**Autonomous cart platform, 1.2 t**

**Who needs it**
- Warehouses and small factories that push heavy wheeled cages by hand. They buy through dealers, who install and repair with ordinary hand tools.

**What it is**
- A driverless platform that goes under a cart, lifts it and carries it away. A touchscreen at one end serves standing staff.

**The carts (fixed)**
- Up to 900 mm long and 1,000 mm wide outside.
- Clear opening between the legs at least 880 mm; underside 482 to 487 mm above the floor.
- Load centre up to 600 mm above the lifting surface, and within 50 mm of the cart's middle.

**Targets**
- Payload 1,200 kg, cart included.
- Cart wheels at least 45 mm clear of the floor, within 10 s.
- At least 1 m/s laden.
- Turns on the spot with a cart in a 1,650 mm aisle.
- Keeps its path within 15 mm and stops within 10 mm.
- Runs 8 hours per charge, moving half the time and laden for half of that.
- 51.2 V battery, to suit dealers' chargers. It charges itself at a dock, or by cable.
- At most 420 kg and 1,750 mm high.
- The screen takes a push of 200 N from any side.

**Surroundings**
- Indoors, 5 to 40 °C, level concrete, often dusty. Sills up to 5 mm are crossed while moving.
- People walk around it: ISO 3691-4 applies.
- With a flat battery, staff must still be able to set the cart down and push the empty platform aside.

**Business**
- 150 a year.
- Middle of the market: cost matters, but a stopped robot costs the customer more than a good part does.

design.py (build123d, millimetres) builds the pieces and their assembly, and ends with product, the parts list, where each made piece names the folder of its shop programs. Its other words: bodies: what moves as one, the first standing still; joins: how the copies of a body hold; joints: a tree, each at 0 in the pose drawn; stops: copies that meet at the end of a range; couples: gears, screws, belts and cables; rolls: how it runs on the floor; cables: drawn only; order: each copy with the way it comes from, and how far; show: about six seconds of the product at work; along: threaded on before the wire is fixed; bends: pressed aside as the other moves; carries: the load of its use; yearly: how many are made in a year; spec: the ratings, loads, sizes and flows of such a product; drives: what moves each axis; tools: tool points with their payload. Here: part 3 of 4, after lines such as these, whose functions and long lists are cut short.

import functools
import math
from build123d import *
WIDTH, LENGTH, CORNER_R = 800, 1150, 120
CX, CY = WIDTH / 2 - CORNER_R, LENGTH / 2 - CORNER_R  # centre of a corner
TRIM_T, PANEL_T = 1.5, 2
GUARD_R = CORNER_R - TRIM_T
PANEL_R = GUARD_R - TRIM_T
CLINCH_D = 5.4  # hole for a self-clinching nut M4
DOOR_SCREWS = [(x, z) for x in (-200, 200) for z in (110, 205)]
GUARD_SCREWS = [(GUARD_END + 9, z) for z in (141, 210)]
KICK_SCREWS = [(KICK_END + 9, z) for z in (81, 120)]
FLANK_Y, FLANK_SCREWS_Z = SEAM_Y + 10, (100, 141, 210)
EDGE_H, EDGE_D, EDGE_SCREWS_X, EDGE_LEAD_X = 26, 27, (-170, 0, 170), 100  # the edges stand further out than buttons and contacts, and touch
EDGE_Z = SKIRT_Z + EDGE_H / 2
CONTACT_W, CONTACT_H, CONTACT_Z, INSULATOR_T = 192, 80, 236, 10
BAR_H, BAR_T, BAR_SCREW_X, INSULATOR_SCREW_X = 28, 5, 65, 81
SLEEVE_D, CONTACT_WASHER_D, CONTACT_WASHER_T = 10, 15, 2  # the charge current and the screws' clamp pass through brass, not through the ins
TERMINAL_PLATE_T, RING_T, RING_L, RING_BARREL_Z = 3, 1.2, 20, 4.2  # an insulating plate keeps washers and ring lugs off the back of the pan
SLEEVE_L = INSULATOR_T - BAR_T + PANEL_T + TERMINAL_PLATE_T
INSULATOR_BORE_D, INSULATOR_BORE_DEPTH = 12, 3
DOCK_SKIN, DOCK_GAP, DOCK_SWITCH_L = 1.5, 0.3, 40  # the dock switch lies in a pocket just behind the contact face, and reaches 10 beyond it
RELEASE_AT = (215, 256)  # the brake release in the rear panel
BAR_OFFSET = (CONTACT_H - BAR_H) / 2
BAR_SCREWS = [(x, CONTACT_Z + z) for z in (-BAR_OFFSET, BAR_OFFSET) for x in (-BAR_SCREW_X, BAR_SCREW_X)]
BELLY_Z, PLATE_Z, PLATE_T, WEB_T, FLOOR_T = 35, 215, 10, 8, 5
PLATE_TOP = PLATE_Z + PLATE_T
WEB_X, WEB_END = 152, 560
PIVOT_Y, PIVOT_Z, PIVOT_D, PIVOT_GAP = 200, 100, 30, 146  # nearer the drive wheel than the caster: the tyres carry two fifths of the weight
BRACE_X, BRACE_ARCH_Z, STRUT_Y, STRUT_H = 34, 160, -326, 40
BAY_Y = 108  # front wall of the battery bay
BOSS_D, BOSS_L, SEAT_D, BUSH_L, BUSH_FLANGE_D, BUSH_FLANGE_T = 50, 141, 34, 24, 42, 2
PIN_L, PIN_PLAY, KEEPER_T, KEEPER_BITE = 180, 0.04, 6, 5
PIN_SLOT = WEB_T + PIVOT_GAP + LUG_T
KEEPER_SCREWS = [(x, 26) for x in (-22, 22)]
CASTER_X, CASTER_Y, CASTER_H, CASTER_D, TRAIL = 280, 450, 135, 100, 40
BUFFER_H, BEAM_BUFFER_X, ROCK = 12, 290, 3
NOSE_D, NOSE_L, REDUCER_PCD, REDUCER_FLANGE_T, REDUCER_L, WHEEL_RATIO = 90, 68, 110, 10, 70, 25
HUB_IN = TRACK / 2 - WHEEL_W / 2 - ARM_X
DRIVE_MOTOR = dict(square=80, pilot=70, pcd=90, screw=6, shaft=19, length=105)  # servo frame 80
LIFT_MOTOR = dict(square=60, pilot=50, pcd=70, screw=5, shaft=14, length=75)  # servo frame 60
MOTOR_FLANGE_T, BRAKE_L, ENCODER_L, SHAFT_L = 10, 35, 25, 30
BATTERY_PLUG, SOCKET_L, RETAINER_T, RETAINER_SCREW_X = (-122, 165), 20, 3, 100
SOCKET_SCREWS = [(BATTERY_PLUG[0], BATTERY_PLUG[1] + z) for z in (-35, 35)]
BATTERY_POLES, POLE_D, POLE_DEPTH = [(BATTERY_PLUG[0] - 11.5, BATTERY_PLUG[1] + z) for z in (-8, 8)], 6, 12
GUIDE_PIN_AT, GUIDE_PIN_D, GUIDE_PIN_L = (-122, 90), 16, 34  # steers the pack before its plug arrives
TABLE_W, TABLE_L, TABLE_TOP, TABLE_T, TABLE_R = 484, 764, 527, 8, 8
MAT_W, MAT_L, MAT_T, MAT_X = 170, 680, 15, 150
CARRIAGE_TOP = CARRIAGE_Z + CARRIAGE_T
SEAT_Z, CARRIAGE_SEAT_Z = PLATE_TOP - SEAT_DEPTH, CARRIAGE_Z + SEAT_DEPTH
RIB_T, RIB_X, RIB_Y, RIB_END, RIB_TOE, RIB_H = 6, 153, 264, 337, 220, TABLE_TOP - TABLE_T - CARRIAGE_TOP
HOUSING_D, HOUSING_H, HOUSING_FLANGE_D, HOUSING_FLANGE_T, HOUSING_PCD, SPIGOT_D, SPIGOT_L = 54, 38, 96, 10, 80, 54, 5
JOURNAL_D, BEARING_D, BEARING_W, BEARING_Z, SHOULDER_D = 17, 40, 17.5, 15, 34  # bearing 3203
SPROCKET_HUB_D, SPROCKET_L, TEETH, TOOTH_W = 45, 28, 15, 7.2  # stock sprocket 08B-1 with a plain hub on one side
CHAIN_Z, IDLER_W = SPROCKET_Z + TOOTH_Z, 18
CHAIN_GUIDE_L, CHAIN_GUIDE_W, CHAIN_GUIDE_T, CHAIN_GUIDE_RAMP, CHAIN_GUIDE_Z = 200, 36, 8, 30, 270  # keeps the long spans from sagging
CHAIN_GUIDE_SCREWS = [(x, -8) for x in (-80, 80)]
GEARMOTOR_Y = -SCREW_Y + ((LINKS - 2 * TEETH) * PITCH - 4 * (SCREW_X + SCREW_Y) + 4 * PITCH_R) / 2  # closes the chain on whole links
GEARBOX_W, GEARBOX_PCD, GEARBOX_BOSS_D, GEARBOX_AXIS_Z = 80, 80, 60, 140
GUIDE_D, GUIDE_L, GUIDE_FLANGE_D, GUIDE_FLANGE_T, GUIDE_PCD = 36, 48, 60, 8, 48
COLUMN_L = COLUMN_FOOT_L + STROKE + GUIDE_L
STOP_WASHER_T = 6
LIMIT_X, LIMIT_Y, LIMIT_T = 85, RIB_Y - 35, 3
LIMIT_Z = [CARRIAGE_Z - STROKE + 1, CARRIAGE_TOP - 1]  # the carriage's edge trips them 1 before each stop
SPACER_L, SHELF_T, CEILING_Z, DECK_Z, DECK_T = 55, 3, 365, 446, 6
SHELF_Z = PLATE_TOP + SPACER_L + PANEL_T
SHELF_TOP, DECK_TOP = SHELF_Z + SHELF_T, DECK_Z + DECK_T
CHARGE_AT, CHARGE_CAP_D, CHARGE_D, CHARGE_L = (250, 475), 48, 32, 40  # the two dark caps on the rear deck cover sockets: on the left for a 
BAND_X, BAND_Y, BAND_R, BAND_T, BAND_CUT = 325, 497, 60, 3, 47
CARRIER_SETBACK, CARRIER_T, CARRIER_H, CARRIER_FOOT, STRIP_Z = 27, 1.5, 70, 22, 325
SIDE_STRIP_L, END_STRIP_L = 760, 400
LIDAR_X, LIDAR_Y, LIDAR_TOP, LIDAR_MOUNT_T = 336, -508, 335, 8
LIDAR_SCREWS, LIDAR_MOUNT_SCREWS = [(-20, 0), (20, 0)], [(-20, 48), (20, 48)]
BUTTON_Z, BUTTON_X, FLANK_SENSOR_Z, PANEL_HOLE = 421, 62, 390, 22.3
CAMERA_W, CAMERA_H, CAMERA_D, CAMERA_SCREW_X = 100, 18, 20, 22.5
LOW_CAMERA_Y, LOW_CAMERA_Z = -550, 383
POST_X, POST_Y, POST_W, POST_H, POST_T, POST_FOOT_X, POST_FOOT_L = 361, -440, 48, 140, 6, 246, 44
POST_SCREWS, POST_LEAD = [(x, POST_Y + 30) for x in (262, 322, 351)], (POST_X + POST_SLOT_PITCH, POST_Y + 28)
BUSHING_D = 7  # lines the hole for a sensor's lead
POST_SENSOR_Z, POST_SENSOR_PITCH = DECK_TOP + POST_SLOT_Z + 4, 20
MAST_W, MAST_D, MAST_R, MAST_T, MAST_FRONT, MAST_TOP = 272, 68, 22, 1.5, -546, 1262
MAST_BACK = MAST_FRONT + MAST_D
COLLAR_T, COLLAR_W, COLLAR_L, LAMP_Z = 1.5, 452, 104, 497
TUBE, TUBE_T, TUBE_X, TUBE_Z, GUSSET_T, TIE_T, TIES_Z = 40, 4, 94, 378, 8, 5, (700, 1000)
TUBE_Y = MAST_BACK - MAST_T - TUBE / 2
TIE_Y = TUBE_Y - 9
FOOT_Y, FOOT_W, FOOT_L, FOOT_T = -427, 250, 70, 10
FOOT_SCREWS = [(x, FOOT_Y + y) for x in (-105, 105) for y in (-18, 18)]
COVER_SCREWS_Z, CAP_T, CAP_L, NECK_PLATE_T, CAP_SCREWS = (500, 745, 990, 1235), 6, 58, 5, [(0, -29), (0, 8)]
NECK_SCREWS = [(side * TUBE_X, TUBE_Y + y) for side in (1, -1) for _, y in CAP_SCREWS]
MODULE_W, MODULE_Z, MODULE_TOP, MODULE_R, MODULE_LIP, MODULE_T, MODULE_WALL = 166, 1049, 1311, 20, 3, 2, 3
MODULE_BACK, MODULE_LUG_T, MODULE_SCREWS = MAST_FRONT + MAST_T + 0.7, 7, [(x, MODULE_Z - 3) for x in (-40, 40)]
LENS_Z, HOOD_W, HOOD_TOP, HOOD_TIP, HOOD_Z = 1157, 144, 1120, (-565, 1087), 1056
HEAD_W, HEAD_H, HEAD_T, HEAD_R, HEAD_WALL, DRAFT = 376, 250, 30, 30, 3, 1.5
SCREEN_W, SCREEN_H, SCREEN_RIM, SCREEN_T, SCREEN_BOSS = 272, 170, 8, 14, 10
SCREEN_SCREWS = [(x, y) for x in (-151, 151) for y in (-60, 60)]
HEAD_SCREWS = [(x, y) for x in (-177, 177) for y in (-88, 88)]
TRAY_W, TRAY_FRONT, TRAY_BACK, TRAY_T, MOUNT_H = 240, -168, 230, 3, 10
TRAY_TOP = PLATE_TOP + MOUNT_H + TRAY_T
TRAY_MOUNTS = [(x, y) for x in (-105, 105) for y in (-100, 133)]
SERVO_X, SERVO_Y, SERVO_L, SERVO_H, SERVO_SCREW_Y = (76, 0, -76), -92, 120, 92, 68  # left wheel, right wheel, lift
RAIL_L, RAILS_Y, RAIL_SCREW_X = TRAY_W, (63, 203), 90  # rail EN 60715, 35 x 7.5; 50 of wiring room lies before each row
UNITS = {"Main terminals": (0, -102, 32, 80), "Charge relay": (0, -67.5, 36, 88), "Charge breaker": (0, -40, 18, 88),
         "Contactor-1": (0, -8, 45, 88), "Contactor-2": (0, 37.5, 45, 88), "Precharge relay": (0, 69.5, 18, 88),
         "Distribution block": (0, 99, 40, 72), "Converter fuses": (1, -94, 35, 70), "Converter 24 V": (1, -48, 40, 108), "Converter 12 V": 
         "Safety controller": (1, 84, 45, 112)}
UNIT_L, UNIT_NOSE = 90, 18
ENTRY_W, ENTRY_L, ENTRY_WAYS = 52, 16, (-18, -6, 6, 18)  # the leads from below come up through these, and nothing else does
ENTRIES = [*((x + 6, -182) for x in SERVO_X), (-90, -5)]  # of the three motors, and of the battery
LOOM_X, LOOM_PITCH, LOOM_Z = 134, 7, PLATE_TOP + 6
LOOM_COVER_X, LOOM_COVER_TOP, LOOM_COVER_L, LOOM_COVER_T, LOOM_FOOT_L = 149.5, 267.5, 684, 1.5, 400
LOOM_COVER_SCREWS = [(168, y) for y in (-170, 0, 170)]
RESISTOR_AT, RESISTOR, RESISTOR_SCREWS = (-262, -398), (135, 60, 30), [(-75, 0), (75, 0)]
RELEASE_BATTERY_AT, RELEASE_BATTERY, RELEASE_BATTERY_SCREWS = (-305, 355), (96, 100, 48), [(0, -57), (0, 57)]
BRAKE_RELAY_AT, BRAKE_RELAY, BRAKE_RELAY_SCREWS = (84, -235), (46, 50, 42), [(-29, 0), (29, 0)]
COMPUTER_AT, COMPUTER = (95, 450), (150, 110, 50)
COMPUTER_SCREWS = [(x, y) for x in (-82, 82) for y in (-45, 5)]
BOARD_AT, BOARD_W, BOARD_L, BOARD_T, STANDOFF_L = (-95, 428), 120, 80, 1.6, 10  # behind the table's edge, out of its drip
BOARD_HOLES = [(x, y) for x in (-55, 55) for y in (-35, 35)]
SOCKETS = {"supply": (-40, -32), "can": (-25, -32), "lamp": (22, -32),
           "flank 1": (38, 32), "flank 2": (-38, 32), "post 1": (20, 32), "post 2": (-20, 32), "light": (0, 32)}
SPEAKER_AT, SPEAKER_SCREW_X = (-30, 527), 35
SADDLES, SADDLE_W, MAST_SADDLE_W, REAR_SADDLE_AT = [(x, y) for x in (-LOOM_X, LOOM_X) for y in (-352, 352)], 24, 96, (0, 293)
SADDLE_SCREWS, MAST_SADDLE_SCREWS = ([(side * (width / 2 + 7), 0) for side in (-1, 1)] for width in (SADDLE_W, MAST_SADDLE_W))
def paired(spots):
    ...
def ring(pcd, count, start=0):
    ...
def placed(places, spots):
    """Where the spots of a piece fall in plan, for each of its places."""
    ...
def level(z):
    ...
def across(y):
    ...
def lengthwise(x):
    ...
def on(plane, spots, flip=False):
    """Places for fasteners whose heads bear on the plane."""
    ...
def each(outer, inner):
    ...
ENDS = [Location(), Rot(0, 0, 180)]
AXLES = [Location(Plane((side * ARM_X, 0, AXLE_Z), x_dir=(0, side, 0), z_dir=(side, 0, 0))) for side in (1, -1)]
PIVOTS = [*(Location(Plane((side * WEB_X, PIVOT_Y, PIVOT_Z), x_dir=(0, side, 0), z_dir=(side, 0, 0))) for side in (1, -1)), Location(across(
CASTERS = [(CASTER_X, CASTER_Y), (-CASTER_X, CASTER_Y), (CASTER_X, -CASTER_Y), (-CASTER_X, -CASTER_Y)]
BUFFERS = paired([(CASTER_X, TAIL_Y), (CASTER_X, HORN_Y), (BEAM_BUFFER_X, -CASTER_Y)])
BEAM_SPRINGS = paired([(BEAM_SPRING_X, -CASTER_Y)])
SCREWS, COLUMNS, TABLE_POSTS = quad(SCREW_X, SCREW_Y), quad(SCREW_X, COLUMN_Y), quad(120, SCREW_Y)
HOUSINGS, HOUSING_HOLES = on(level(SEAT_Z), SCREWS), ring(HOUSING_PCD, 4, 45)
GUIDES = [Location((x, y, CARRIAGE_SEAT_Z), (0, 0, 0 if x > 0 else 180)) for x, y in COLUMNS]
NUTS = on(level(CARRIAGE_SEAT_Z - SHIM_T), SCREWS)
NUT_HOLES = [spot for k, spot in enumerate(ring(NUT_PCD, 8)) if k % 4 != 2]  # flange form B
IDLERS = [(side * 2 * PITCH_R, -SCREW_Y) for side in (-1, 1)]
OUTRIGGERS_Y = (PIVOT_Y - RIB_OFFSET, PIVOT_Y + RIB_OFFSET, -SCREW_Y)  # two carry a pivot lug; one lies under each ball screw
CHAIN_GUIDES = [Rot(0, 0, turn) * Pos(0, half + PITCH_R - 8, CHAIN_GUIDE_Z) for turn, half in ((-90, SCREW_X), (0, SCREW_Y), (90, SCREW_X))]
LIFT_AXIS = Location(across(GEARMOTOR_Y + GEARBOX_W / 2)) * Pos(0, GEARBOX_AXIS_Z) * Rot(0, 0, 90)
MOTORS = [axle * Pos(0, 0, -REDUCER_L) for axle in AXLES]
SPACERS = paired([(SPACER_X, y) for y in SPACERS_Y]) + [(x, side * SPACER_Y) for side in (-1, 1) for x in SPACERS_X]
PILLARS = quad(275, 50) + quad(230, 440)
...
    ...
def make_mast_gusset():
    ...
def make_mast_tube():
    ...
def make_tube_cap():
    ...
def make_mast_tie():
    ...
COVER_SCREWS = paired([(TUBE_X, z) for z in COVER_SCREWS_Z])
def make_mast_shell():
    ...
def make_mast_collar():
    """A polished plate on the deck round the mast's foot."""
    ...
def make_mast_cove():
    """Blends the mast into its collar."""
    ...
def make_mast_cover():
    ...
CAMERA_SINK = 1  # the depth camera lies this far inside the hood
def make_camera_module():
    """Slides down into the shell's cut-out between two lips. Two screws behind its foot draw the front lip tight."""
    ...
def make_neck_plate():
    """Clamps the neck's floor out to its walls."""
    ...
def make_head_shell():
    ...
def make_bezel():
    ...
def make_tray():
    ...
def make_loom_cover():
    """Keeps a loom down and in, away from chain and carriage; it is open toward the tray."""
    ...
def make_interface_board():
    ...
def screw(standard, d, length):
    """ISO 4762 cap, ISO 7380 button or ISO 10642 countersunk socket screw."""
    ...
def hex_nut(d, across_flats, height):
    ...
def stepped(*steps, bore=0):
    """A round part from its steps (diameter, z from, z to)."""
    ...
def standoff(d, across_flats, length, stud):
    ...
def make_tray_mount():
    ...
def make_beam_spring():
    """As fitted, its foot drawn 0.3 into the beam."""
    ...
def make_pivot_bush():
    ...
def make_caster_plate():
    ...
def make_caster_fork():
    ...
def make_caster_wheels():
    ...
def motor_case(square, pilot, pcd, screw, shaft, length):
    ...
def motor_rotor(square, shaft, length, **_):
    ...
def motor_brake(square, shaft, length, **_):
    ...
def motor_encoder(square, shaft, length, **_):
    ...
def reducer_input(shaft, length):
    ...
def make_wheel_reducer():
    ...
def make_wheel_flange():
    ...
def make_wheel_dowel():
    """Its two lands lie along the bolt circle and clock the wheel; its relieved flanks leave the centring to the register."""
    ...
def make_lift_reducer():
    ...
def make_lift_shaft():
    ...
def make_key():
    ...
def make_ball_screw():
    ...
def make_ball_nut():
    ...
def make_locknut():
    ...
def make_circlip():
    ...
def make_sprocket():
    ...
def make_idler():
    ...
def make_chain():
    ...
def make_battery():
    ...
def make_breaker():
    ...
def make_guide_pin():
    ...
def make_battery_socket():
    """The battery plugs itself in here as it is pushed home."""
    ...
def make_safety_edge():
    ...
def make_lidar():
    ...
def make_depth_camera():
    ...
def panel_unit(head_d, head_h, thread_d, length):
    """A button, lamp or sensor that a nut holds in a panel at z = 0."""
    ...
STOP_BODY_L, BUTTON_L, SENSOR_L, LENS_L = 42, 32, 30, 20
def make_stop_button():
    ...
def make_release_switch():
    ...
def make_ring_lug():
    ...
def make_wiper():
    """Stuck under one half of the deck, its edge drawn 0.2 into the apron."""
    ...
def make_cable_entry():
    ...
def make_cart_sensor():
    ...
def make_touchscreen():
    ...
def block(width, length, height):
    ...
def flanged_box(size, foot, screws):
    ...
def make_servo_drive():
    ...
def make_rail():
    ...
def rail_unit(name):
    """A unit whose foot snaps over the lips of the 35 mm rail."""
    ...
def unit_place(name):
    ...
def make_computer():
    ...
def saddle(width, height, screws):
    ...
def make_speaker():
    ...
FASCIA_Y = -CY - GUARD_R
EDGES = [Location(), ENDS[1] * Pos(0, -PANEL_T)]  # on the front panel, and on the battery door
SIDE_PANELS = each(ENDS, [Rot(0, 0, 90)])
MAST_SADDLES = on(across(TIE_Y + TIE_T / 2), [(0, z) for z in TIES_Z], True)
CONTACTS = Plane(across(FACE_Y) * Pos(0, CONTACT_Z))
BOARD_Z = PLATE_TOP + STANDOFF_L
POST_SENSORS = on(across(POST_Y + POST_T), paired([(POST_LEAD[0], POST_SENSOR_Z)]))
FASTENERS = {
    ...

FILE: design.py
    "Keeper screw": ("ISO4762", 8, 16, each(PIVOTS, on(level(PIN_SLOT + KEEPER_T), KEEPER_SCREWS))),
    "Battery screw": ("ISO4762", 6, 12, on(across(RETAINER_Y + RETAINER_T), BATTERY_SCREWS, True)),
    "Socket screw": ("ISO4762", 5, 10, on(across(BAY_Y - WEB_T - 4), SOCKET_SCREWS)),
    "Retainer screw": ("ISO4762", 5, 8, on(level(BELLY_Z + FLOOR_T + RETAINER_T), RETAINER_SCREWS)),
    "Housing screw": ("ISO4762", 8, 20, each(HOUSINGS, on(level(HOUSING_FLANGE_T), HOUSING_HOLES))),
    "Column screw": ("ISO4762", 12, 30, on(level(PLATE_Z), COLUMNS, True)),
    "Gearbox screw": ("ISO4762", 6, 20, each([Pos(0, GEARMOTOR_Y)], on(level(PLATE_TOP), ring(GEARBOX_PCD, 4, 45)))),
    "Lift motor screw": ("ISO4762", 5, 20, each([LIFT_AXIS], on(level(-MOTOR_FLANGE_T), ring(LIFT_MOTOR["pcd"], 4, 45), True))),
    "Sprocket screw": ("ISO4762", 6, 12, [SPROCKETS[5] * Pos(0, 0, SPROCKET_L + 2)]),
    "Idler bolt": ("ISO4762", 12, 110, on(level(CHAIN_Z + IDLER_W / 2), IDLERS)),
    "Chain guide screw": ("ISO7380", 5, 16, each(CHAIN_GUIDES, on(level(CHAIN_GUIDE_T), CHAIN_GUIDE_SCREWS))),

    "Nut screw": ("ISO4762", 6, 20, on(level(CARRIAGE_TOP), placed(NUTS, NUT_HOLES))),
    "Guide screw": ("ISO4762", 5, 16, on(level(CARRIAGE_TOP), placed(GUIDES, ring(GUIDE_PCD, 3)))),
    "Washer screw": ("ISO4762", 8, 20, on(level(SEAT_Z + COLUMN_L + STOP_WASHER_T), COLUMNS)),
    "Table screw": ("ISO10642", 8, 25, on(level(TABLE_TOP), TABLE_POSTS)),
    "Limit bracket screw": ("ISO4762", 5, 12, on(level(PLATE_TOP + LIMIT_T), placed(ENDS[1:], LIMIT_SCREWS))),
    "Tray screw": ("ISO7380", 5, 8, on(level(TRAY_TOP), TRAY_MOUNTS)),
    "Servo screw": ("ISO4762", 4, 10, on(level(TRAY_TOP + 4), SERVO_SCREWS)),
    "Rail screw": ("ISO7380", 4, 6, on(level(TRAY_TOP + 1), RAIL_SCREWS)),
    "Computer screw": ("ISO4762", 4, 10, on(level(PLATE_TOP + 3), placed([Pos(*COMPUTER_AT)], COMPUTER_SCREWS))),
    "Speaker screw": ("ISO4762", 4, 10, on(level(PLATE_TOP + 3), placed([Pos(*SPEAKER_AT)], SPEAKER_SCREWS))),
    "Resistor screw": ("ISO4762", 4, 10, on(level(PLATE_TOP + 3), placed([Pos(*RESISTOR_AT)], RESISTOR_SCREWS))),
    "Release battery screw": ("ISO4762", 4, 10, on(level(PLATE_TOP + 3), placed([Pos(*RELEASE_BATTERY_AT)], RELEASE_BATTERY_SCREWS))),
    "Brake relay screw": ("ISO4762", 4, 10, on(level(PLATE_TOP + 3), placed([Pos(*BRAKE_RELAY_AT)], BRAKE_RELAY_SCREWS))),
    "Loom cover screw": ("ISO4762", 4, 10, on(level(PLATE_TOP + LOOM_COVER_T), placed(ENDS, LOOM_COVER_SCREWS))),
    "Saddle screw": ("ISO4762", 4, 10, on(level(PLATE_TOP + 3), SADDLE_HOLES)),
    "Mast saddle screw": ("ISO4762", 4, 8, each(MAST_SADDLES, on(level(3), MAST_SADDLE_SCREWS))),
    "Board screw": ("ISO4762", 3, 6, on(level(BOARD_Z + BOARD_T), placed([Pos(*BOARD_AT)], BOARD_HOLES))),
    "Lidar screw": ("ISO10642", 5, 16, each(LIDARS, on(Plane.XY, LIDAR_SCREWS, True))),
    "Lidar mount screw": ("ISO4762", 5, 16, each(LIDARS, on(level(LIDAR_MOUNT_T), LIDAR_MOUNT_SCREWS))),
    "Edge screw": ("ISO7380", 4, 8, each(EDGES, on(across(FACE_Y + PANEL_T), [(x, EDGE_Z) for x in EDGE_SCREWS_X], True))),
    "Contact screw": ("ISO10642", 5, 30, on(across(FACE_Y - INSULATOR_T), BAR_SCREWS)),
    "Insulator screw": ("ISO7380", 4, 12, on(CONTACTS.offset(INSULATOR_T - INSULATOR_BORE_DEPTH), paired([(INSULATOR_SCREW_X, 0)]))),
    "Door screw": ("ISO7380", 4, 6, each(EDGES[1:], on(across(FACE_Y), DOOR_SCREWS))),
    "Shelf screw": ("ISO7380", 5, 12, on(level(SHELF_TOP), SPACERS)),
    "Guard screw": ("ISO7380", 4, 6, each(ENDS, on(across(FASCIA_Y), paired(GUARD_SCREWS))) + each(ENDS, on(lengthwise(CX + GUARD_R), paired([(FLANK_Y, z) for z in FLANK_SCREWS_Z[1:]])))),
    "Kick screw": ("ISO7380", 4, 8, each(ENDS, on(across(-LENGTH / 2), paired(KICK_SCREWS))) + each(ENDS, on(lengthwise(WIDTH / 2), paired([(FLANK_Y, FLANK_SCREWS_Z[0])])))),
    "Carrier screw": ("ISO7380", 4, 8, on(level(SHELF_TOP + CARRIER_T), CARRIER_SCREWS)),
    "Camera screw": ("ISO4762", 3, 8, on(across(LOW_CAMERA_Y + PANEL_T) * Pos(0, LOW_CAMERA_Z), CAMERA_SCREWS, True) + on(HOOD.offset(-CAMERA_D - CAMERA_SINK - 3), CAMERA_SCREWS, True)),
    "Camera bracket screw": ("ISO7380", 4, 6, on(level(CEILING_Z), CAMERA_FOOT_SCREWS, True)),
    "Mast screw": ("ISO4762", 10, 20, on(level(PLATE_TOP + FOOT_T), FOOT_SCREWS)),
    "Deck screw": ("ISO10642", 6, 16, on(level(DECK_TOP), PILLARS)),
    "Post screw": ("ISO4762", 5, 12, on(level(DECK_TOP + POST_T), paired(POST_SCREWS))),
    "Cart sensor screw": ("ISO7380", 4, 12, each(POST_SENSORS, on(level(POST_T), [(0, side * POST_SENSOR_PITCH / 2) for side in (1, -1)]))),
    "Module screw": ("ISO4762", 4, 10, on(across(MAST_FRONT + MAST_T + 10), MODULE_SCREWS, True)),
    "Cover screw": ("ISO7380", 4, 8, on(across(MAST_BACK + MAST_T), COVER_SCREWS, True)),
    "Screen screw": ("ISO4762", 3, 6, on(HEAD.offset(-SCREEN_BOSS - 1.5), SCREEN_SCREWS, True)),
    "Neck screw": ("ISO4762", 5, 14, on(level(MAST_TOP + HEAD_WALL + NECK_PLATE_T), NECK_SCREWS)),
    "Head screw": ("ISO7380", 4, 10, on(HEAD.offset(-HEAD_T), HEAD_SCREWS, True)),
}


# Self-clinching nuts M4, by the sheet that holds them
CLINCHED = {
    "Front panel-1": on(across(FACE_Y + PANEL_T), FRONT_NUTS, True),
    "Rear panel-1": each(ENDS[1:], on(across(FACE_Y + PANEL_T), REAR_NUTS, True)),
    **{f"Side panel-{k + 1}": each([place], on(across(PANEL_T - CX - PANEL_R), SIDE_NUTS, True)) for k, place in enumerate(SIDE_PANELS)},
    "Shelf-1": on(level(SHELF_Z), CARRIER_SCREWS, True),
    "Tray-1": on(level(TRAY_TOP - TRAY_T), SERVO_SCREWS + RAIL_SCREWS, True),
    "Camera bracket-1": on(level(CEILING_Z + 2 * PANEL_T), CAMERA_FOOT_SCREWS),
}


def fasteners(name):
    standard, d, length, places = FASTENERS[name]
    return copies(screw(standard, d, length), places)


def copies(piece, places):
    return [place * piece for place in places]


STOP_BUTTONS = each(ENDS, on(across(FASCIA_Y), [(0, BUTTON_Z)]))
BUTTONS = on(across(FASCIA_Y), paired([(BUTTON_X, BUTTON_Z)]))
FLANK_SENSORS = each(ENDS, on(lengthwise(CX + GUARD_R), [(0, FLANK_SENSOR_Z)]))
LIMITS = each(ENDS[1:], on(across(LIMIT_Y + LIMIT_T), [(LIMIT_X, z) for z in LIMIT_Z], True))
DOCK_SWITCH = Location(CONTACTS.offset(INSULATOR_T - DOCK_SKIN - DOCK_GAP))
DOCK_NUTS = each([Location(CONTACTS.offset(-PANEL_T))], [Pos(0, 0, -TERMINAL_PLATE_T) * Rot(180, 0, 0), Location()])
RELEASE_SWITCH = ENDS[1] * on(across(FACE_Y), [RELEASE_AT])[0]
CHARGE_SOCKET, SERVICE_SOCKET = on(level(DECK_TOP), paired([CHARGE_AT]))
TERMINAL_Y = FACE_Y + PANEL_T + TERMINAL_PLATE_T
RING_LUGS = on(across(TERMINAL_Y + CONTACT_WASHER_T), BAR_SCREWS[::2], True)
CONTACT_NUTS = each(RING_LUGS, [Pos(0, 0, RING_T)]) + on(across(TERMINAL_Y + CONTACT_WASHER_T), BAR_SCREWS[1::2], True)
LAMP, LENS = on(across(MAST_FRONT), [(0, LAMP_Z)])[0], on(across(MAST_FRONT - MODULE_T), [(0, LENS_Z)])[0]
LIMIT_REACH = RIB_Y - 7 - LIMIT_Y - LIMIT_T  # leaves 2 to the carriage
STRIPS = [Pos(0, -CARRIER_T, STRIP_Z - SHELF_TOP) * Rot(90, 0, 0)]
ANTENNAS = on(HEAD.offset(-HEAD_WALL), paired([(SCREEN_W / 2 + 25, 0)]), True)


def behind(t):
    return [Pos(0, 0, -t) * Rot(180, 0, 0)]


if __name__ == "__main__":
    casters = [Pos(*c) for c in CASTERS]
    wheels = each(AXLES, [Pos(0, 0, HUB_IN)])
    boss_at = WEB_T + (PIVOT_GAP - BOSS_L) / 2
    assembly = Compound(children=[
        Location() * make_main_plate(),  # Main plate-1
        *copies(make_web(), [Pos(side * (WEB_X + WEB_T / 2), 0) for side in (1, -1)]),  # Web
        Location() * make_front_wall(),  # Front wall-1
        Location() * make_bay_wall(),  # Bay wall-1
        Location() * make_battery_floor(),  # Battery floor-1
        *copies(make_outrigger(), [Pos(0, y) * end for end in ENDS for y in OUTRIGGERS_Y]),  # Outrigger
        Location() * make_web_strut(),  # Web strut-1
        *copies(make_lug_brace(), [Pos(side * BRACE_X, 0) for side in (1, -1)]),  # Lug brace
        *copies(make_pivot_lug(), each(PIVOTS, [Pos(0, 0, WEB_T + PIVOT_GAP)])),  # Pivot lug
        *copies(stepped((25, -BUFFER_H, 0), (6, 0, 9)), on(level(PLATE_Z), BUFFERS)),  # Buffer
        *copies(make_beam_spring(), on(level(PLATE_Z), BEAM_SPRINGS)),  # Beam spring
        *copies(make_rocker_arm(), [Pos(side * CASTER_X, 0) for side in (1, -1)]),  # Rocker arm
        Pos(0, -CASTER_Y) * make_end_beam(),  # End beam-1
        *copies(make_caster_pad(), on(level(CASTER_H), CASTERS)),  # Caster pad
        *copies(make_pivot_boss(), each(PIVOTS, [Pos(0, 0, boss_at)])),  # Pivot boss
        *copies(make_pivot_bush(), each(PIVOTS, [Pos(0, 0, boss_at), Pos(0, 0, boss_at + BOSS_L) * Rot(180, 0, 0)])),  # Pivot bush
        *copies(make_pivot_pin(), PIVOTS),  # Pivot pin
        *copies(make_keeper(), each(PIVOTS, [Pos(0, 0, PIN_SLOT)])),  # Keeper
        *copies(make_caster_plate(), casters),  # Caster plate
        *copies(make_caster_fork(), casters),  # Caster fork
        *copies(make_caster_wheels(), each(casters, on(Plane.YZ, [(TRAIL, CASTER_D / 2)]))),  # Caster wheels
        *copies(make_wheel_reducer(), AXLES),  # Wheel reducer
        *copies(make_wheel_flange(), AXLES),  # Wheel reducer output
        *copies(reducer_input(DRIVE_MOTOR["shaft"], REDUCER_L), MOTORS),  # Wheel reducer input
        *copies(motor_case(**DRIVE_MOTOR), MOTORS),  # Wheel motor
        *copies(motor_rotor(**DRIVE_MOTOR), MOTORS),  # Wheel rotor
        *copies(motor_brake(**DRIVE_MOTOR), MOTORS),  # Wheel brake
        *copies(motor_encoder(**DRIVE_MOTOR), MOTORS),  # Wheel encoder
        *copies(make_wheel_hub(), wheels),  # Wheel hub
        *copies(make_tyre(), wheels),  # Tyre
        *copies(make_wheel_dowel(), each(AXLES, on(level(NOSE_L), FLANGE_SPOTS[:1]))),  # Wheel dowel
        Location() * make_battery(),  # Battery-1
        BREAKER_PLACE * make_breaker(),  # Breaker-1
        on(across(BAY_Y), [GUIDE_PIN_AT], True)[0] * make_guide_pin(),  # Guide pin-1
        on(across(BAY_Y - WEB_T), [BATTERY_PLUG])[0] * make_battery_socket(),  # Battery socket-1
        *copies(stepped((POLE_D, WEB_T - POLE_DEPTH, SOCKET_L)), on(across(BAY_Y - WEB_T), BATTERY_POLES)),  # Socket contact
        Location() * make_battery_retainer(),  # Battery retainer-1
        *copies(make_screw_housing(), HOUSINGS),  # Screw housing
        *copies(stepped((BEARING_D, -BEARING_W, 0), bore=32.1) + stepped((33, -12, -5.5), bore=26.1), BEARINGS),  # Screw bearing outer
        *copies(stepped((26, -BEARING_W, 0), (32, -BEARING_W + 1, -12.05), (32, -5.45, -1), bore=JOURNAL_D), BEARINGS),  # Screw bearing inner
        *copies(make_circlip(), BEARINGS),  # Circlip
        *copies(make_spacer_ring(), BEARINGS),  # Spacer ring
        *copies(make_ball_screw(), SPROCKETS[:4]),  # Ball screw
        *copies(make_ball_nut(), NUTS),  # Ball nut
        *copies(make_nut_shim(), NUTS),  # Nut shim
        *copies(make_locknut(), each(BEARINGS, [Pos(0, 0, -BEARING_W - 1)])),  # Locknut
        *copies(make_sprocket(), [*SPROCKETS[:4], SPROCKETS[5]]),  # Sprocket
        *copies(make_key(), [*SPROCKETS[:4], SPROCKETS[5]]),  # Key
        *copies(make_idler(), SPROCKETS[4::2]),  # Idler
        *copies(stepped((22, -IDLER_W / 2, IDLER_W / 2), (28, -3, 3), bore=12.1), on(level(CHAIN_Z), IDLERS)),  # Idler bearing
        *copies(make_idler_spacer(), on(level(PLATE_TOP), IDLERS)),  # Idler spacer
        *copies(stepped((24, 0, 2.5), bore=13), on(level(PLATE_Z), IDLERS, True)),  # Idler washer
        *copies(hex_nut(12, 18, 14.4), on(level(PLATE_Z - 2.5), IDLERS, True)),  # Idler nut
        Pos(0, 0, CHAIN_Z) * make_chain(),  # Chain-1
        *copies(standoff(5, 10, CHAIN_GUIDE_Z - PLATE_TOP, 9), on(level(PLATE_TOP), placed(CHAIN_GUIDES, CHAIN_GUIDE_SCREWS))),  # Guide standoff
        *copies(make_chain_guide(), CHAIN_GUIDES),  # Chain guide
        Pos(0, GEARMOTOR_Y) * make_lift_reducer(),  # Lift reducer-1
        SPROCKETS[5] * make_lift_shaft(),  # Lift reducer output-1
        LIFT_AXIS * reducer_input(LIFT_MOTOR["shaft"], 55),  # Lift reducer input-1
        SPROCKETS[5] * stepped((24, SPROCKET_L, SPROCKET_L + 2), bore=6.4),  # Sprocket washer-1
        LIFT_AXIS * motor_case(**LIFT_MOTOR),  # Lift motor-1
        LIFT_AXIS * motor_rotor(**LIFT_MOTOR),  # Lift rotor-1
        LIFT_AXIS * motor_brake(**LIFT_MOTOR),  # Lift brake-1
        LIFT_AXIS * motor_encoder(**LIFT_MOTOR),  # Lift encoder-1
        *copies(make_guide_column(), on(level(SEAT_Z), COLUMNS)),  # Guide column
        *copies(make_guide_bush(), GUIDES),  # Guide bush
        *copies(make_stop_washer(), on(level(SEAT_Z + COLUMN_L), COLUMNS)),  # Stop washer
        Location() * make_carriage_plate(),  # Carriage plate-1
        *copies(make_long_rib(), each(ENDS, [Location((RIB_X + RIB_T / 2, 0, CARRIAGE_TOP), (0, 0, 90))])),  # Long rib
        *copies(make_cross_rib(), each(ENDS, [Pos(0, RIB_Y + RIB_T / 2, CARRIAGE_TOP)])),  # Cross rib
        *copies(make_end_rib(), each(ENDS, [Pos(0, RIB_END + RIB_T / 2, CARRIAGE_TOP)])),  # End rib
        *copies(make_nut_gusset(), each(ENDS, [Pos(0, side * (RIB_Y + RIB_T / 2), CARRIAGE_TOP) for side in (1, -1)])),  # Nut gusset
        *copies(make_table_post(), on(level(CARRIAGE_TOP), TABLE_POSTS)),  # Table post
        Location() * make_table_plate(),  # Table plate-1
        *copies(make_apron(), ENDS),  # Apron
        *copies(make_mat(), each(ENDS, [Pos(MAT_X, 0, TABLE_TOP)])),  # Mat
        ENDS[1] * make_limit_bracket(),  # Limit bracket-1
        *copies(stepped((12, -16, LIMIT_REACH)), LIMITS),  # Limit switch
        *copies(make_tray_mount(), on(level(PLATE_TOP), TRAY_MOUNTS)),  # Tray mount
        Location() * make_tray(),  # Tray-1
        *copies(make_servo_drive(), [Pos(x, SERVO_Y, TRAY_TOP) for x in SERVO_X[:2]]),  # Servo drive
        Pos(SERVO_X[2], SERVO_Y, TRAY_TOP) * make_servo_drive(),  # Lift drive-1
        *copies(make_rail(), [Pos(0, y, TRAY_TOP) for y in RAILS_Y]),  # Rail
        unit_place("Main terminals") * rail_unit("Main terminals"),  # Main terminals-1
        unit_place("Precharge relay") * rail_unit("Precharge relay"),  # Precharge relay-1
        *copies(rail_unit("Contactor-1"), [unit_place(f"Contactor-{k}") for k in (1, 2)]),  # Contactor
        unit_place("Distribution block") * rail_unit("Distribution block"),  # Distribution block-1
        unit_place("Router") * rail_unit("Router"),  # Router-1
        unit_place("Charge relay") * rail_unit("Charge relay"),  # Charge relay-1
        unit_place("Charge breaker") * rail_unit("Charge breaker"),  # Charge breaker-1
        unit_place("Converter 24 V") * rail_unit("Converter 24 V"),  # Converter 24 V-1
        unit_place("Converter 12 V") * rail_unit("Converter 12 V"),  # Converter 12 V-1
        unit_place("Safety controller") * rail_unit("Safety controller"),  # Safety controller-1
        unit_place("Converter fuses") * rail_unit("Converter fuses"),  # Converter fuses-1
        Pos(*COMPUTER_AT, PLATE_TOP) * make_computer(),  # Computer-1
        Pos(*SPEAKER_AT, PLATE_TOP) * make_speaker(),  # Speaker-1
        Pos(*RESISTOR_AT, PLATE_TOP) * flanged_box(RESISTOR, (RESISTOR[0] + 30, RESISTOR[1]), RESISTOR_SCREWS),  # Brake resistor-1
        Pos(*RELEASE_BATTERY_AT, PLATE_TOP) * flanged_box(RELEASE_BATTERY, (RELEASE_BATTERY[0], RELEASE_BATTERY[1] + 26), RELEASE_BATTERY_SCREWS),  # Release battery-1
        Pos(*BRAKE_RELAY_AT, PLATE_TOP) * flanged_box(BRAKE_RELAY, (BRAKE_RELAY[0] + 22, BRAKE_RELAY[1]), BRAKE_RELAY_SCREWS),  # Brake relay-1
        *copies(make_cable_entry(), on(level(PLATE_TOP), ENTRIES)),  # Cable entry
        *copies(make_loom_cover(), ENDS),  # Loom cover
        Pos(*REAR_SADDLE_AT, PLATE_TOP) * saddle(MAST_SADDLE_W, 32, MAST_SADDLE_SCREWS),  # Rear saddle-1
        *copies(saddle(SADDLE_W, 41, SADDLE_SCREWS), on(level(PLATE_TOP), SADDLES)),  # Loom saddle
        *copies(saddle(MAST_SADDLE_W, 20, MAST_SADDLE_SCREWS), MAST_SADDLES),  # Mast saddle
        *copies(standoff(3, 5.5, STANDOFF_L, 6), on(level(PLATE_TOP), placed([Pos(*BOARD_AT)], BOARD_HOLES))),  # Board standoff
        Pos(*BOARD_AT, BOARD_Z) * make_interface_board(),  # Interface board-1
        *copies(make_lidar_mount(), LIDARS),  # Lidar mount
        *copies(make_lidar(), each(LIDARS, [Pos(0, 0, LIDAR_MOUNT_T)])),  # Lidar
        *copies(standoff(5, 10, SPACER_L, 9), on(level(PLATE_TOP), SPACERS)),  # Skirt spacer
        Location() * make_front_panel(),  # Front panel-1
        ENDS[1] * make_rear_panel(),  # Rear panel-1
        ENDS[1] * make_battery_door(),  # Battery door-1
        *copies(make_side_panel(), SIDE_PANELS),  # Side panel
        *copies(stepped((7.9, 0, 2), (CLINCH_D, -0.9, 0), bore=4), sum(CLINCHED.values(), [])),  # Clinch nut
        *copies(make_corner_guard(), ENDS),  # Corner guard
        *copies(make_mirrored_guard(), ENDS),  # Mirrored guard
        *copies(make_kick_strip(), ENDS),  # Kick strip
        *copies(make_safety_edge(), each(EDGES, [Pos(0, FACE_Y, EDGE_Z)])),  # Safety edge
        Location(CONTACTS) * make_insulator(),  # Insulator-1
        *copies(make_contact_bar(), on(CONTACTS.offset(INSULATOR_T - BAR_T), [(0, -BAR_OFFSET), (0, BAR_OFFSET)])),  # Contact bar
        *copies(stepped((SLEEVE_D, 0, SLEEVE_L), bore=5.3), on(across(TERMINAL_Y), BAR_SCREWS)),  # Contact sleeve
        Location(CONTACTS.offset(-PANEL_T - TERMINAL_PLATE_T)) * make_terminal_plate(),  # Terminal plate-1
        DOCK_SWITCH * stepped((12, -DOCK_SWITCH_L, 0)),  # Dock switch-1
        *copies(stepped((CONTACT_WASHER_D, 0, CONTACT_WASHER_T), bore=5.3), on(across(TERMINAL_Y), BAR_SCREWS, True)),  # Contact washer
        *copies(make_ring_lug(), RING_LUGS),  # Ring lug
        *copies(hex_nut(5, 8, 6.2), CONTACT_NUTS),  # Contact nut
        Location() * make_shelf(),  # Shelf-1
        *copies(make_end_carrier(), END_CARRIERS),  # End carrier
        *copies(make_side_carrier(), SIDE_CARRIERS),  # Side carrier
        *copies(block(END_STRIP_L, 12, 4), each(END_CARRIERS, STRIPS)),  # End light strip
        *copies(block(SIDE_STRIP_L, 12, 4), each(SIDE_CARRIERS, STRIPS)),  # Side light strip
        *copies(make_diffuser(), each(ENDS, [Pos(0, 0, SHELF_TOP)])),  # Diffuser
        *copies(make_scanner_baffle(), BAFFLES),  # Scanner baffle
        *copies(make_long_pillar(), on(level(PLATE_TOP), PILLARS)),  # Long pillar
        *copies(make_deck_pillar(), on(level(CEILING_Z + PANEL_T), PILLARS)),  # Deck pillar
        Location() * make_ceiling(),  # Ceiling-1
        Location() * make_front_fascia(),  # Front fascia-1
        ENDS[1] * make_rear_fascia(),  # Rear fascia-1
        *copies(make_side_fascia(), ENDS),  # Side fascia
        *copies(make_stop_button(), STOP_BUTTONS),  # Stop button
        *copies(panel_unit(25, 2.5, 22, BUTTON_L), BUTTONS),  # Push button
        RELEASE_SWITCH * make_release_switch(),  # Release switch-1

        *copies(hex_nut(22, 26, 4), each([*STOP_BUTTONS, *BUTTONS, RELEASE_SWITCH], behind(PANEL_T))),  # Button nut
        *copies(panel_unit(15, 1.5, 12, SENSOR_L), FLANK_SENSORS),  # Flank sensor
        *copies(hex_nut(12, 17, 4), each(FLANK_SENSORS, behind(PANEL_T)) + each([LAMP], behind(MAST_T)) + each(LIMITS, [Location(), *behind(LIMIT_T)]) + DOCK_NUTS),  # Sensor nut
        Location() * make_camera_bracket(),  # Camera bracket-1
        *copies(make_depth_camera(), [*on(across(LOW_CAMERA_Y), [(0, LOW_CAMERA_Z)]), Location(HOOD.offset(-CAMERA_D - CAMERA_SINK))]),  # Depth camera
        Location() * make_front_deck(),  # Front deck-1
        ENDS[1] * make_rear_deck(),  # Rear deck-1
        *copies(make_wiper(), ENDS),  # Wiper
        CHARGE_SOCKET * panel_unit(CHARGE_CAP_D, 3, CHARGE_D, CHARGE_L),  # Charge socket-1
        SERVICE_SOCKET * panel_unit(CHARGE_CAP_D, 3, CHARGE_D, CHARGE_L),  # Service socket-1
        *copies(hex_nut(CHARGE_D, 36, 5), each([CHARGE_SOCKET, SERVICE_SOCKET], behind(DECK_T))),  # Charge socket nut
        *copies(make_side_trim(), ENDS),  # Side trim
        *copies(make_end_trim(), ENDS),  # End trim
        *copies(stepped((BUSHING_D + 3, 0, POST_T + 1), (BUSHING_D, -DECK_T, 0), (BUSHING_D + 0.8, -DECK_T - 1.2, -DECK_T), bore=4), on(level(DECK_TOP), paired([POST_LEAD]))),  # Grommet
        Location() * make_left_post(),  # Left post-1
        Location() * make_right_post(),  # Right post-1
        *copies(make_cart_sensor(), POST_SENSORS),  # Cart sensor
        Location() * make_mast_foot(),  # Mast foot-1
        *copies(make_mast_gusset(), [Pos(side * (TUBE_X - TUBE / 2 - GUSSET_T / 2), 0) for side in (1, -1)]),  # Mast gusset
        *copies(make_mast_tube(), [Pos(side * TUBE_X, TUBE_Y) for side in (1, -1)]),  # Mast tube
        *copies(make_tube_cap(), [Pos(side * TUBE_X, TUBE_Y, MAST_TOP - CAP_T) for side in (1, -1)]),  # Tube cap
        *copies(make_mast_tie(), [Pos(0, TIE_Y, z) for z in TIES_Z]),  # Mast tie
        Location() * make_mast_shell(),  # Mast shell-1
        Location() * make_mast_collar(),  # Mast collar-1
        Location() * make_mast_cove(),  # Mast cove-1
        Location() * make_mast_cover(),  # Mast cover-1
        LAMP * panel_unit(19, 2, 12, LENS_L),  # Mast lamp-1
        Location() * make_camera_module(),  # Camera module-1
        LENS * panel_unit(20, 1.5, 16, LENS_L),  # Mast camera-1
        LENS * behind(MODULE_BACK + 1.5 - MAST_FRONT + MODULE_T)[0] * hex_nut(16, 21, 4),  # Mast camera nut-1
        Location() * make_head_shell(),  # Head shell-1
        Location() * make_neck_plate(),  # Neck plate-1
        Location(HEAD) * make_bezel(),  # Bezel-1
        Location(HEAD) * make_touchscreen(),  # Touchscreen-1
        Location(HEAD.offset(-HEAD_WALL)) * block(SCREEN_W - 6, SCREEN_H - 6, 1),  # Screen glass-1
        *copies(block(25, 70, 4), ANTENNAS),  # Antenna
        *copies(stepped((4, -5, 0), bore=3), on(HEAD.offset(-SCREEN_BOSS), SCREEN_SCREWS, True)),  # Screen insert
        *copies(stepped((5, -6, 0), bore=4), on(HEAD.offset(HEAD_WALL - HEAD_T), HEAD_SCREWS, True) + on(across(MODULE_BACK + MODULE_LUG_T), MODULE_SCREWS, True)),  # Head insert
        *fasteners("Reducer screw"),  # Reducer screw
        *fasteners("Motor screw"),  # Motor screw
        *fasteners("Wheel screw"),  # Wheel screw
        *fasteners("Caster screw"),  # Caster screw
        *fasteners("Keeper screw"),  # Keeper screw
        *fasteners("Battery screw"),  # Battery screw
        *fasteners("Socket screw"),  # Socket screw
        *fasteners("Retainer screw"),  # Retainer screw
        *fasteners("Housing screw"),  # Housing screw
        *fasteners("Column screw"),  # Column screw
        *fasteners("Gearbox screw"),  # Gearbox screw
        *fasteners("Lift motor screw"),  # Lift motor screw
        *fasteners("Sprocket screw"),  # Sprocket screw
        *fasteners("Idler bolt"),  # Idler bolt
        *fasteners("Chain guide screw"),  # Chain guide screw
        *fasteners("Nut screw"),  # Nut screw
        *fasteners("Guide screw"),  # Guide screw
        *fasteners("Washer screw"),  # Washer screw
        *fasteners("Table screw"),  # Table screw
        *fasteners("Limit bracket screw"),  # Limit bracket screw
        *fasteners("Tray screw"),  # Tray screw
        *fasteners("Servo screw"),  # Servo screw
        *fasteners("Rail screw"),  # Rail screw
        *fasteners("Computer screw"),  # Computer screw
        *fasteners("Speaker screw"),  # Speaker screw
        *fasteners("Resistor screw"),  # Resistor screw
        *fasteners("Release battery screw"),  # Release battery screw
        *fasteners("Brake relay screw"),  # Brake relay screw
        *fasteners("Loom cover screw"),  # Loom cover screw
        *fasteners("Saddle screw"),  # Saddle screw
        *fasteners("Mast saddle screw"),  # Mast saddle screw
        *fasteners("Board screw"),  # Board screw
        *fasteners("Lidar screw"),  # Lidar screw
        *fasteners("Lidar mount screw"),  # Lidar mount screw
        *fasteners("Edge screw"),  # Edge screw
        *fasteners("Contact screw"),  # Contact screw
        *fasteners("Insulator screw"),  # Insulator screw
        *fasteners("Door screw"),  # Door screw
        *fasteners("Shelf screw"),  # Shelf screw
        *fasteners("Guard screw"),  # Guard screw
        *fasteners("Kick screw"),  # Kick screw
        *fasteners("Carrier screw"),  # Carrier screw
        *fasteners("Camera screw"),  # Camera screw
        *fasteners("Camera bracket screw"),  # Camera bracket screw
        *fasteners("Mast screw"),  # Mast screw
        *fasteners("Deck screw"),  # Deck screw
        *fasteners("Post screw"),  # Post screw
        *fasteners("Cart sensor screw"),  # Cart sensor screw
        *fasteners("Module screw"),  # Module screw
        *fasteners("Cover screw"),  # Cover screw
        *fasteners("Screen screw"),  # Screen screw
        *fasteners("Neck screw"),  # Neck screw
        *fasteners("Head screw"),  # Head screw
    ])

# ---- Wiring
# Rails
#   51.2 V, 50 A (100 A peak): battery (fuse, BMS and two-pole breaker 63 A) -> socket -> main terminals -> contactor 1 -> contactor 2 -> fused block -> two wheel drives and the lift drive
#     Switching on: contactor 1 closes, the precharge relay bridges contactor 2 through 22 ohm (2.7 A at most) for 0.5 s, and then contactor 2 closes
#     Braking into a full or cold battery: above 62 V the lift drive's chopper puts the brake resistor across the rail (2.5 kW; a laden stop gives 0.9 kW at most, for 2.3 s)
#   Charge, 30 A, in 10 mm2 (45 A in the loom): main terminals -> charge breaker 40 A -> both the charge relay (63 A) and the charge socket (50 A)
#     At the dock: contact bars -> charge relay. The safety controller closes it only while the dock switch sees the dock's magnet and the wheels stand
#     By cable: the charger's voltage wakes the BMS of a flat battery. The plug opens the socket's two break contacts, and the safety controller then enables neither wheels nor lift
#   24 V, 6 A: main terminals -> fuses -> converter -> safety controller -> contactor and relay coils, lidars, logic and brake outputs of the drives; and -> router, release battery
#   24 V, 1.5 A, for a dead robot: release battery (40 minutes) -> release switch -> brake relay, whose three relays each move both leads of one brake from its drive to that battery
#     Off its middle, the switch opens both channels of the stop circuit. Turned left, it frees both wheel brakes: the wheel drives leave their phases open, and 150 N push the empty robot
#     Held right, it frees the lift brake, and the cart sinks slowly against the dynamic brake that only the lift drive has
#   12 V, 10 A: main terminals -> fuses -> converter -> computer (screen, cameras, speaker) and interface board (lights, small sensors)
# Loads and inputs
#   Wheel motors (19 A, 57 A peak): wheel drives, power lead 4 x 2.5 mm2; their encoders: the same drives, and by a second lead the safety controller
#   Lift motor (11 A, 33 A peak), encoder and both limit switches: lift drive
#   The three brakes (0.5 A each): brake output of their drive -> brake relay, at rest -> a lead of 2 x 0.5 mm2 to each coil
#   Power button (left): the BMS's switch input, which turns the whole robot on and off. Reset button (right): safety controller
#   Stop buttons, safety edges, lidar outputs, dock switch, and the break contacts of charge socket and release switch: safety controller, two channels
#     It has the drives ramp down (stop category 1) and watches the ramp by the encoders; the computer compares them with its inertial sensor and the scans, and reports a skid
#     Only at standstill, or at once if the ramp is left, it takes the torque enable away and the brakes close. After a stop button it then drops both contactors too
#     It switches the lidars' fields by speed and direction, 1.6 m long at top speed. The short fields, at the dock or under a cart, leave out only the dock's head or the cart's legs,
#     and still reach past all four corners; with them it allows 0.08 m/s: 10 mm to stop, within the travel of the edges, which guard the middle of each end
#   CAN: computer -> drives -> battery, and computer -> interface board. Ethernet: router -> computer, lidars and safety controller; service socket -> computer
# Limits that the safety controller holds: 1.13 m/s ahead, 0.3 m/s astern, 0.5 m/s2 in every start and stop (1.3 m from top speed), and 0.3 m/s2 sideways in bends
#   They suit 1.2 t on a cart up to 900 long, its centre up to 600 above the table and 100 from the table's middle. The tyres carry 41 % of the weight,
#   and a stop takes a friction of 0.14 with the load centred and 0.31 at the worst, in a bend. Without help from the beam's springs, a wheel stays down to 1.25 m/s2 sideways
#   in a stop, and the front casters to 1.4 m/s2 astern
# A lead is drawn as one sheath up to its terminal or socket, without its plug or the ties that lace it into a loom
RED, BLACK, ORANGE, GREEN, GREY, YELLOW, BLUE = (f"{colour} rubber" for colour in ("red", "black", "orange", "green", "grey", "yellow", "blue"))
POLES = ((-1, RED), (1, BLACK))
RISER_Y, CRANK_Y, CRANK_Z, CROSS_Y, REAR_Y = MAST_BACK - 14, FOOT_Y, 405, -378, 480
PORTS_Y, SOCKET_Y = COMPUTER_AT[1] - COMPUTER[1] / 2, BAY_Y - WEB_T - SOCKET_L
STRIP_X, STRIP_Y = (half - CARRIER_SETBACK + CARRIER_T + 2 for half in (BAND_X, BAND_Y))
SAFETY, CHARGE_LEAD_D = "Safety controller", 6.5
FEED_X, COIL_X = SERVO_X[0] + 5, BRAKE_RELAY_AT[0] - 15  # the brake relay's two columns of terminals
AXES = ((MOTORS[0], DRIVE_MOTOR, "left rocker"), (MOTORS[1], DRIVE_MOTOR, "right rocker"), (LIFT_AXIS, LIFT_MOTOR, "frame"))


def cable(d, finish, *corners, ends_on="frame"):
    """A lead through its corners, each rounded to 3.2 diameters."""
    points = [Vector(c) for c in corners]
    ways = [(b - a).normalized() for a, b in zip(points, points[1:])]
    through = [["frame", points[0], ways[0]]]
    for corner, u, v in zip(points[1:], ways, ways[1:]):
        cut = 3.2 * d * math.tan(math.radians(u.get_angle(v)) / 2)
        through += [["frame", corner - u * cut, u], ["frame", corner + v * cut, v]]
    return {"d": d, "finish": finish, "through": [*through, [ends_on, points[-1], ways[-1]]]}


def link(d, finish, a, b):
    """A lead between two ways out."""
    return cable(d, finish, *a, *reversed(b))


def arch(a, b, z):
    """Up from a, across at that height and down to b."""
    return [a, (a[0], a[1], z), (b[0], b[1], z), b]


def terminal(name, end, dx, height, reach=17):
    """The way out of a rail unit's front (-1) or rear (1) face, into the wiring room."""
    rail, x, _, _ = UNITS[name]
    return [(x + dx, RAILS_Y[rail] + end * (UNIT_L / 2 + out), TRAY_TOP + height) for out in (0, reach)]


def plug(drive, end, dx, height, reach=17):
    """The way out of a servo drive: motor leads at its front (-1); supply, bus and stop circuit at its rear (1)."""
    return [(SERVO_X[drive] - 6 + dx, SERVO_Y + end * (SERVO_L / 2 + out), TRAY_TOP + height) for out in (0, reach)]


def lane(column, row, y):
    """A place in the looms under the two covers: columns 1 to 3 on the left, -1 to -3 on the right, rows 0 to 4."""
    return math.copysign(LOOM_X + LOOM_PITCH * (abs(column) - 2), column), y, LOOM_Z + LOOM_PITCH * row


def to_lane(way, column, row):
    return [*way, lane(column, row, way[-1][1])]


def entry(k, way, z):
    return ENTRIES[k][0] + ENTRY_WAYS[way], ENTRIES[k][1], z


def header(name):
    return BOARD_AT[0] + SOCKETS[name][0], BOARD_AT[1] + SOCKETS[name][1], BOARD_Z + BOARD_T


def from_board(name, column, row):
    return arch(header(name), lane(column, row, 370), lane(column, row, 0)[2])[:3]


def to_crank(column, row, x, top):
    """Forward along the loom, over the mast's foot, and up between its gussets."""
    y, z = CROSS_Y - 6 * (abs(column) - 2), lane(column, row, 0)[2] + 10
    return [lane(column, row, y), (x, y, z), (x, CRANK_Y, z), (x, CRANK_Y, top)]


def to_mast(column, row, x, top):
    return [*to_crank(column, row, x, CRANK_Z), (x, RISER_Y, CRANK_Z), (x, RISER_Y, top)]


def to_rear(way, x, z, y):
    """From the rear row through the rear saddle, and on under the chain's guide."""
    return [*way, (x, way[-1][1], z), (x, y, z)]


def to_lidar(k, z):
    return [tuple((LIDARS[k] * Pos(0, y, z - PLATE_TOP)).position) for y in (75, 28)]


def brake_terminal(x, z, reach=12):
    """The way out of the brake relay's rear face, toward the drives and their entries."""
    return [(x, BRAKE_RELAY_AT[1] + BRAKE_RELAY[1] / 2 + out, z) for out in (0, reach)]


def motor_socket(motor, sizes, part, aside=0):
    z = {"motor": 20, "brake": -BRAKE_L / 2, "encoder": -BRAKE_L - 12}[part] - sizes["length"]
    return tuple((motor * Pos(aside, sizes["square"] / 2 + 16, z)).position)


def power_leads():
    leads = []
    for k, ((pole, finish), (x, z)) in enumerate(zip(POLES, BATTERY_POLES)):
        main, low = terminal("Main terminals", -1, 6 * pole, 24)[0], 186 + 4 * pole
        leads.append(cable(7, finish, (x, SOCKET_Y, z), (x, SOCKET_Y - 22, z), (main[0], 38, low), entry(3, k, low), entry(3, k, main[2]), main))
        for a, b, end, dx, height in (("Main terminals", "Contactor-1", 1, 6, 24), ("Contactor-1", "Contactor-2", -1, 6, 14), ("Contactor-2", "Distribution block", 1, 6, 34)):
            leads.append(link(7, finish, *(terminal(name, end, dx * pole, height + 4 * pole, 23) for name in (a, b))))
        for drive in range(3):
            height = 30 + 11 * drive + 2.5 * pole
            leads.append(link(5, finish, terminal("Distribution block", -1, 6 * pole, height - 4, 16), plug(drive, 1, 6 * pole, height, 16)))
    leads += [link(4, RED, terminal("Contactor-1", -1, 14, 62, 13), terminal("Precharge relay", -1, 0, 62, 13)),
              link(4, RED, terminal("Precharge relay", 1, 0, 48, 13), terminal("Distribution block", 1, 0, 48, 13)),
              cable(6, BLACK, terminal("Main terminals", 1, 1, 10)[0], terminal("Converter fuses", -1, 0, 10)[0])]
    leads += [link(5, BLACK, terminal("Converter fuses", 1, dx, height), terminal(name, 1, -10, height)) for name, dx, height in (("Converter 24 V", -2, 36), ("Converter 12 V", -10, 44))]
    x, y = RESISTOR_AT
    leads.append(cable(6, ORANGE, *to_lane(plug(2, 1, 0, 16, 20), -3, 2), lane(-3, 2, y), (x + RESISTOR[0] / 2, y, lane(-3, 2, 0)[2])))
    return leads


def charge_leads():
    """From the dock's bars and from the socket; the red leads of both reach the main terminals only through the charge breaker."""
    d = CHARGE_LEAD_D
    leads = [link(d, RED, terminal("Main terminals", -1, -6, 57, 21), terminal("Charge breaker", -1, 0, 62, 21)),
             link(d, RED, terminal("Charge breaker", 1, 0, 58, 21), terminal("Charge relay", 1, -10, 38, 21)),
             link(d, BLACK, terminal("Main terminals", 1, 6, 39, 21), terminal("Charge relay", 1, 10, 58, 21))]
    for k, ((pole, finish), inlet) in enumerate(zip(POLES, (terminal("Charge breaker", 1, 0, 42, 31), terminal("Main terminals", 1, 6, 57, 31)))):
        lug, row = tuple((RING_LUGS[1 - k] * Pos(-RING_L, 0, RING_BARREL_Z)).position), 4 - k
        x, _, z = lane(-2, row, 0)
        front = [lug, (x, lug[1], lug[2]), (x, -500, z)] if pole < 0 else [lug, (-110, lug[1], lug[2]), (-110, lug[1], z), (x, -500, z)]
        leads.append(link(d, finish, front, to_lane(terminal("Charge relay", -1, 6 * pole, 28, 37 + 4 * pole), -2, row)))
        (x, y), row = CHARGE_AT, 3 + k
        z = lane(3, row, 0)[2]
        down = [*arch((x, y - 6 * pole, DECK_TOP - CHARGE_L), (180, 440 - 8 * pole, z), 388), (180, 388, z), lane(3, row, 368)]
        rise = (TRAY_W / 2 - 10, inlet[-1][1], z)  # it stays level until it is past the loom cover's edge
        leads.append(link(d, finish, down, to_lane([*inlet, rise], 3, row)))
    # The socket's two break contacts
    pilot = [*arch((x + 10, y, DECK_TOP - CHARGE_L), (180, 418, 286), 376), (LOOM_X, 378, 286), lane(2, 4, 378)]
    leads.append(link(3, YELLOW, pilot, to_lane(terminal(SAFETY, 1, 16, 21, 13), 2, 4)))
    return leads


def motor_leads():
    """Each has a free span under the main plate, for the rockers' travel."""
    leads = []
    for drive, (motor, sizes, body) in enumerate(AXES):
        for way, (part, d, finish, below) in enumerate((("motor", 9, ORANGE, 182), ("encoder", 5.5, GREEN, 192))):
            start, end = plug(drive, -1, 12 * way - 6, 50)[0], motor_socket(motor, sizes, part, 4 * way)
            x, y, z = entry(drive, way, below)
            leads.append(cable(d, finish, start, (x, y, start[2]), (x, y, z), (x, *end[1:]) if body == "frame" else (*end[:2], z), end, ends_on=body))
    for k, body in enumerate(("left rocker", "right rocker")):
        row, end = 2 + 2 * k, motor_socket(MOTORS[k], DRIVE_MOTOR, "encoder", -4)
        x, y, z = entry(0, 3 - k, lane(3, row, 0)[2])
        leads.append(cable(4, YELLOW, *to_lane(terminal(SAFETY, -1, -16, 12 + 9 * k, 13), 3, row), lane(3, row, y), (x, y, z), (x, y, 199), (*end[:2], 199), end, ends_on=body))
    for k, limit in enumerate(LIMITS):
        start, way = tuple((limit * Pos(0, 0, -16)).position), plug(2, -1, -3, 77 + 8 * k)
        leads.append(link(3, BLACK, [start, (start[0], way[1][1], start[2])] if k else [start], way if k else way[:1]))
    return leads


def safety_leads():
    """24 V and the stop circuit."""
    leads = [link(4, BLUE, terminal("Converter 24 V", 1, 10, height, 13), terminal(name, 1, 0, height, 13)) for name, height in ((SAFETY, 48), ("Router", 40))]
    for k, name in enumerate(("Precharge relay", "Contactor-2", "Contactor-1", "Charge relay")):
        leads.append(link(3, BLUE, terminal(SAFETY, -1, 5, 62 + 5 * k, 10), terminal(name, 1, 0, 66, 10)))
    leads.append(link(5, YELLOW, terminal(SAFETY, -1, 12, 84), plug(0, 1, 8, 84)))
    leads += [link(5, YELLOW, plug(a, 1, -8, 74), plug(a + 1, 1, 8, 74)) for a in range(2)]
    leads.append(cable(4, YELLOW, *to_lane(terminal(SAFETY, -1, 16, 12, 13), 1, 3), *to_crank(1, 3, 10, BUTTON_Z), (0, -470, BUTTON_Z), (0, FASCIA_Y + STOP_BODY_L, BUTTON_Z)))
    leads.append(cable(4, YELLOW, *to_rear(terminal(SAFETY, 1, -16, 12, 13), 0, 245, 425), (0, 425, BUTTON_Z), (0, -FASCIA_Y - STOP_BODY_L, BUTTON_Z)))
    z = lane(2, 3, 0)[2]
    edge = [(EDGE_LEAD_X, -500, z), (EDGE_LEAD_X, -553, z), (EDGE_LEAD_X, -553, EDGE_Z), (EDGE_LEAD_X, FACE_Y, EDGE_Z)]
    leads.append(cable(4, YELLOW, *to_lane(terminal(SAFETY, -1, 5, 12, 18), 2, 3), lane(2, 3, -470), *edge))
    leads.append(cable(4, YELLOW, *to_rear(terminal(SAFETY, 1, -5, 12, 18), -7, z, REAR_Y + 8), (-EDGE_LEAD_X, REAR_Y + 8, z),
                       *((-x, -y, height) for x, y, height in edge[1:-1]), (-EDGE_LEAD_X, PANEL_T - FACE_Y, EDGE_Z)))
    for name, finish, dx, height, row in ((SAFETY, YELLOW, -5, 12, 3), ("Router", GREEN, 0, 27, 1)):
        z = lane(3, row, 0)[2]
        leads.append(cable(5, finish, *to_lane(terminal(name, -1, dx, height, 12 + 4 * row), 3, row), lane(3, row, CROSS_Y), (262, CROSS_Y, z), (262, -425, z), *to_lidar(0, z)))
        leads.append(cable(5, finish, *to_rear(terminal(name, 1, dx + 10, 12, 23), -14 - 2 * row, z, REAR_Y), (-250, REAR_Y, z), *to_lidar(1, z)))
    leads.append(link(5, GREEN, terminal(SAFETY, -1, -16, 52), terminal("Router", -1, -10, 52)))
    z = lane(2, 4, 0)[2]
    leads.append(cable(3, YELLOW, *to_lane(terminal(SAFETY, -1, 5, 21, 18), 2, 4), lane(2, 4, -490), (0, -515, CONTACT_Z), (DOCK_SWITCH * Pos(0, 0, -DOCK_SWITCH_L)).position))
    # The battery's bus and switch input, and the two buttons
    (x, z), bus = BATTERY_PLUG, plug(2, 1, -2, 44)[0]
    leads.append(cable(4, GREY, (x + 4, SOCKET_Y, z - 8), (x + 4, SOCKET_Y - 10, z - 8), (bus[0], 45, 176), entry(3, 2, 176), entry(3, 2, bus[2]), bus))
    power = [(x + 14, SOCKET_Y, z - 8), (x + 14, SOCKET_Y - 8, z - 8), (entry(3, 3, 0)[0], 50, 176), entry(3, 3, 176), entry(3, 3, 246), (-80, 12, 246), (-115, 12, 246), lane(-1, 1, -10)]
    for start, finish, column, row, x in ((power, GREY, -1, 1, BUTTON_X), (to_lane(terminal(SAFETY, -1, 16, 21, 10), 1, 4), YELLOW, 1, 4, -BUTTON_X)):
        leads.append(cable(3, finish, *start, *to_crank(column, row, 0.8 * x, BUTTON_Z), (x, -490, BUTTON_Z), (x, FASCIA_Y + BUTTON_L, BUTTON_Z)))
    return leads
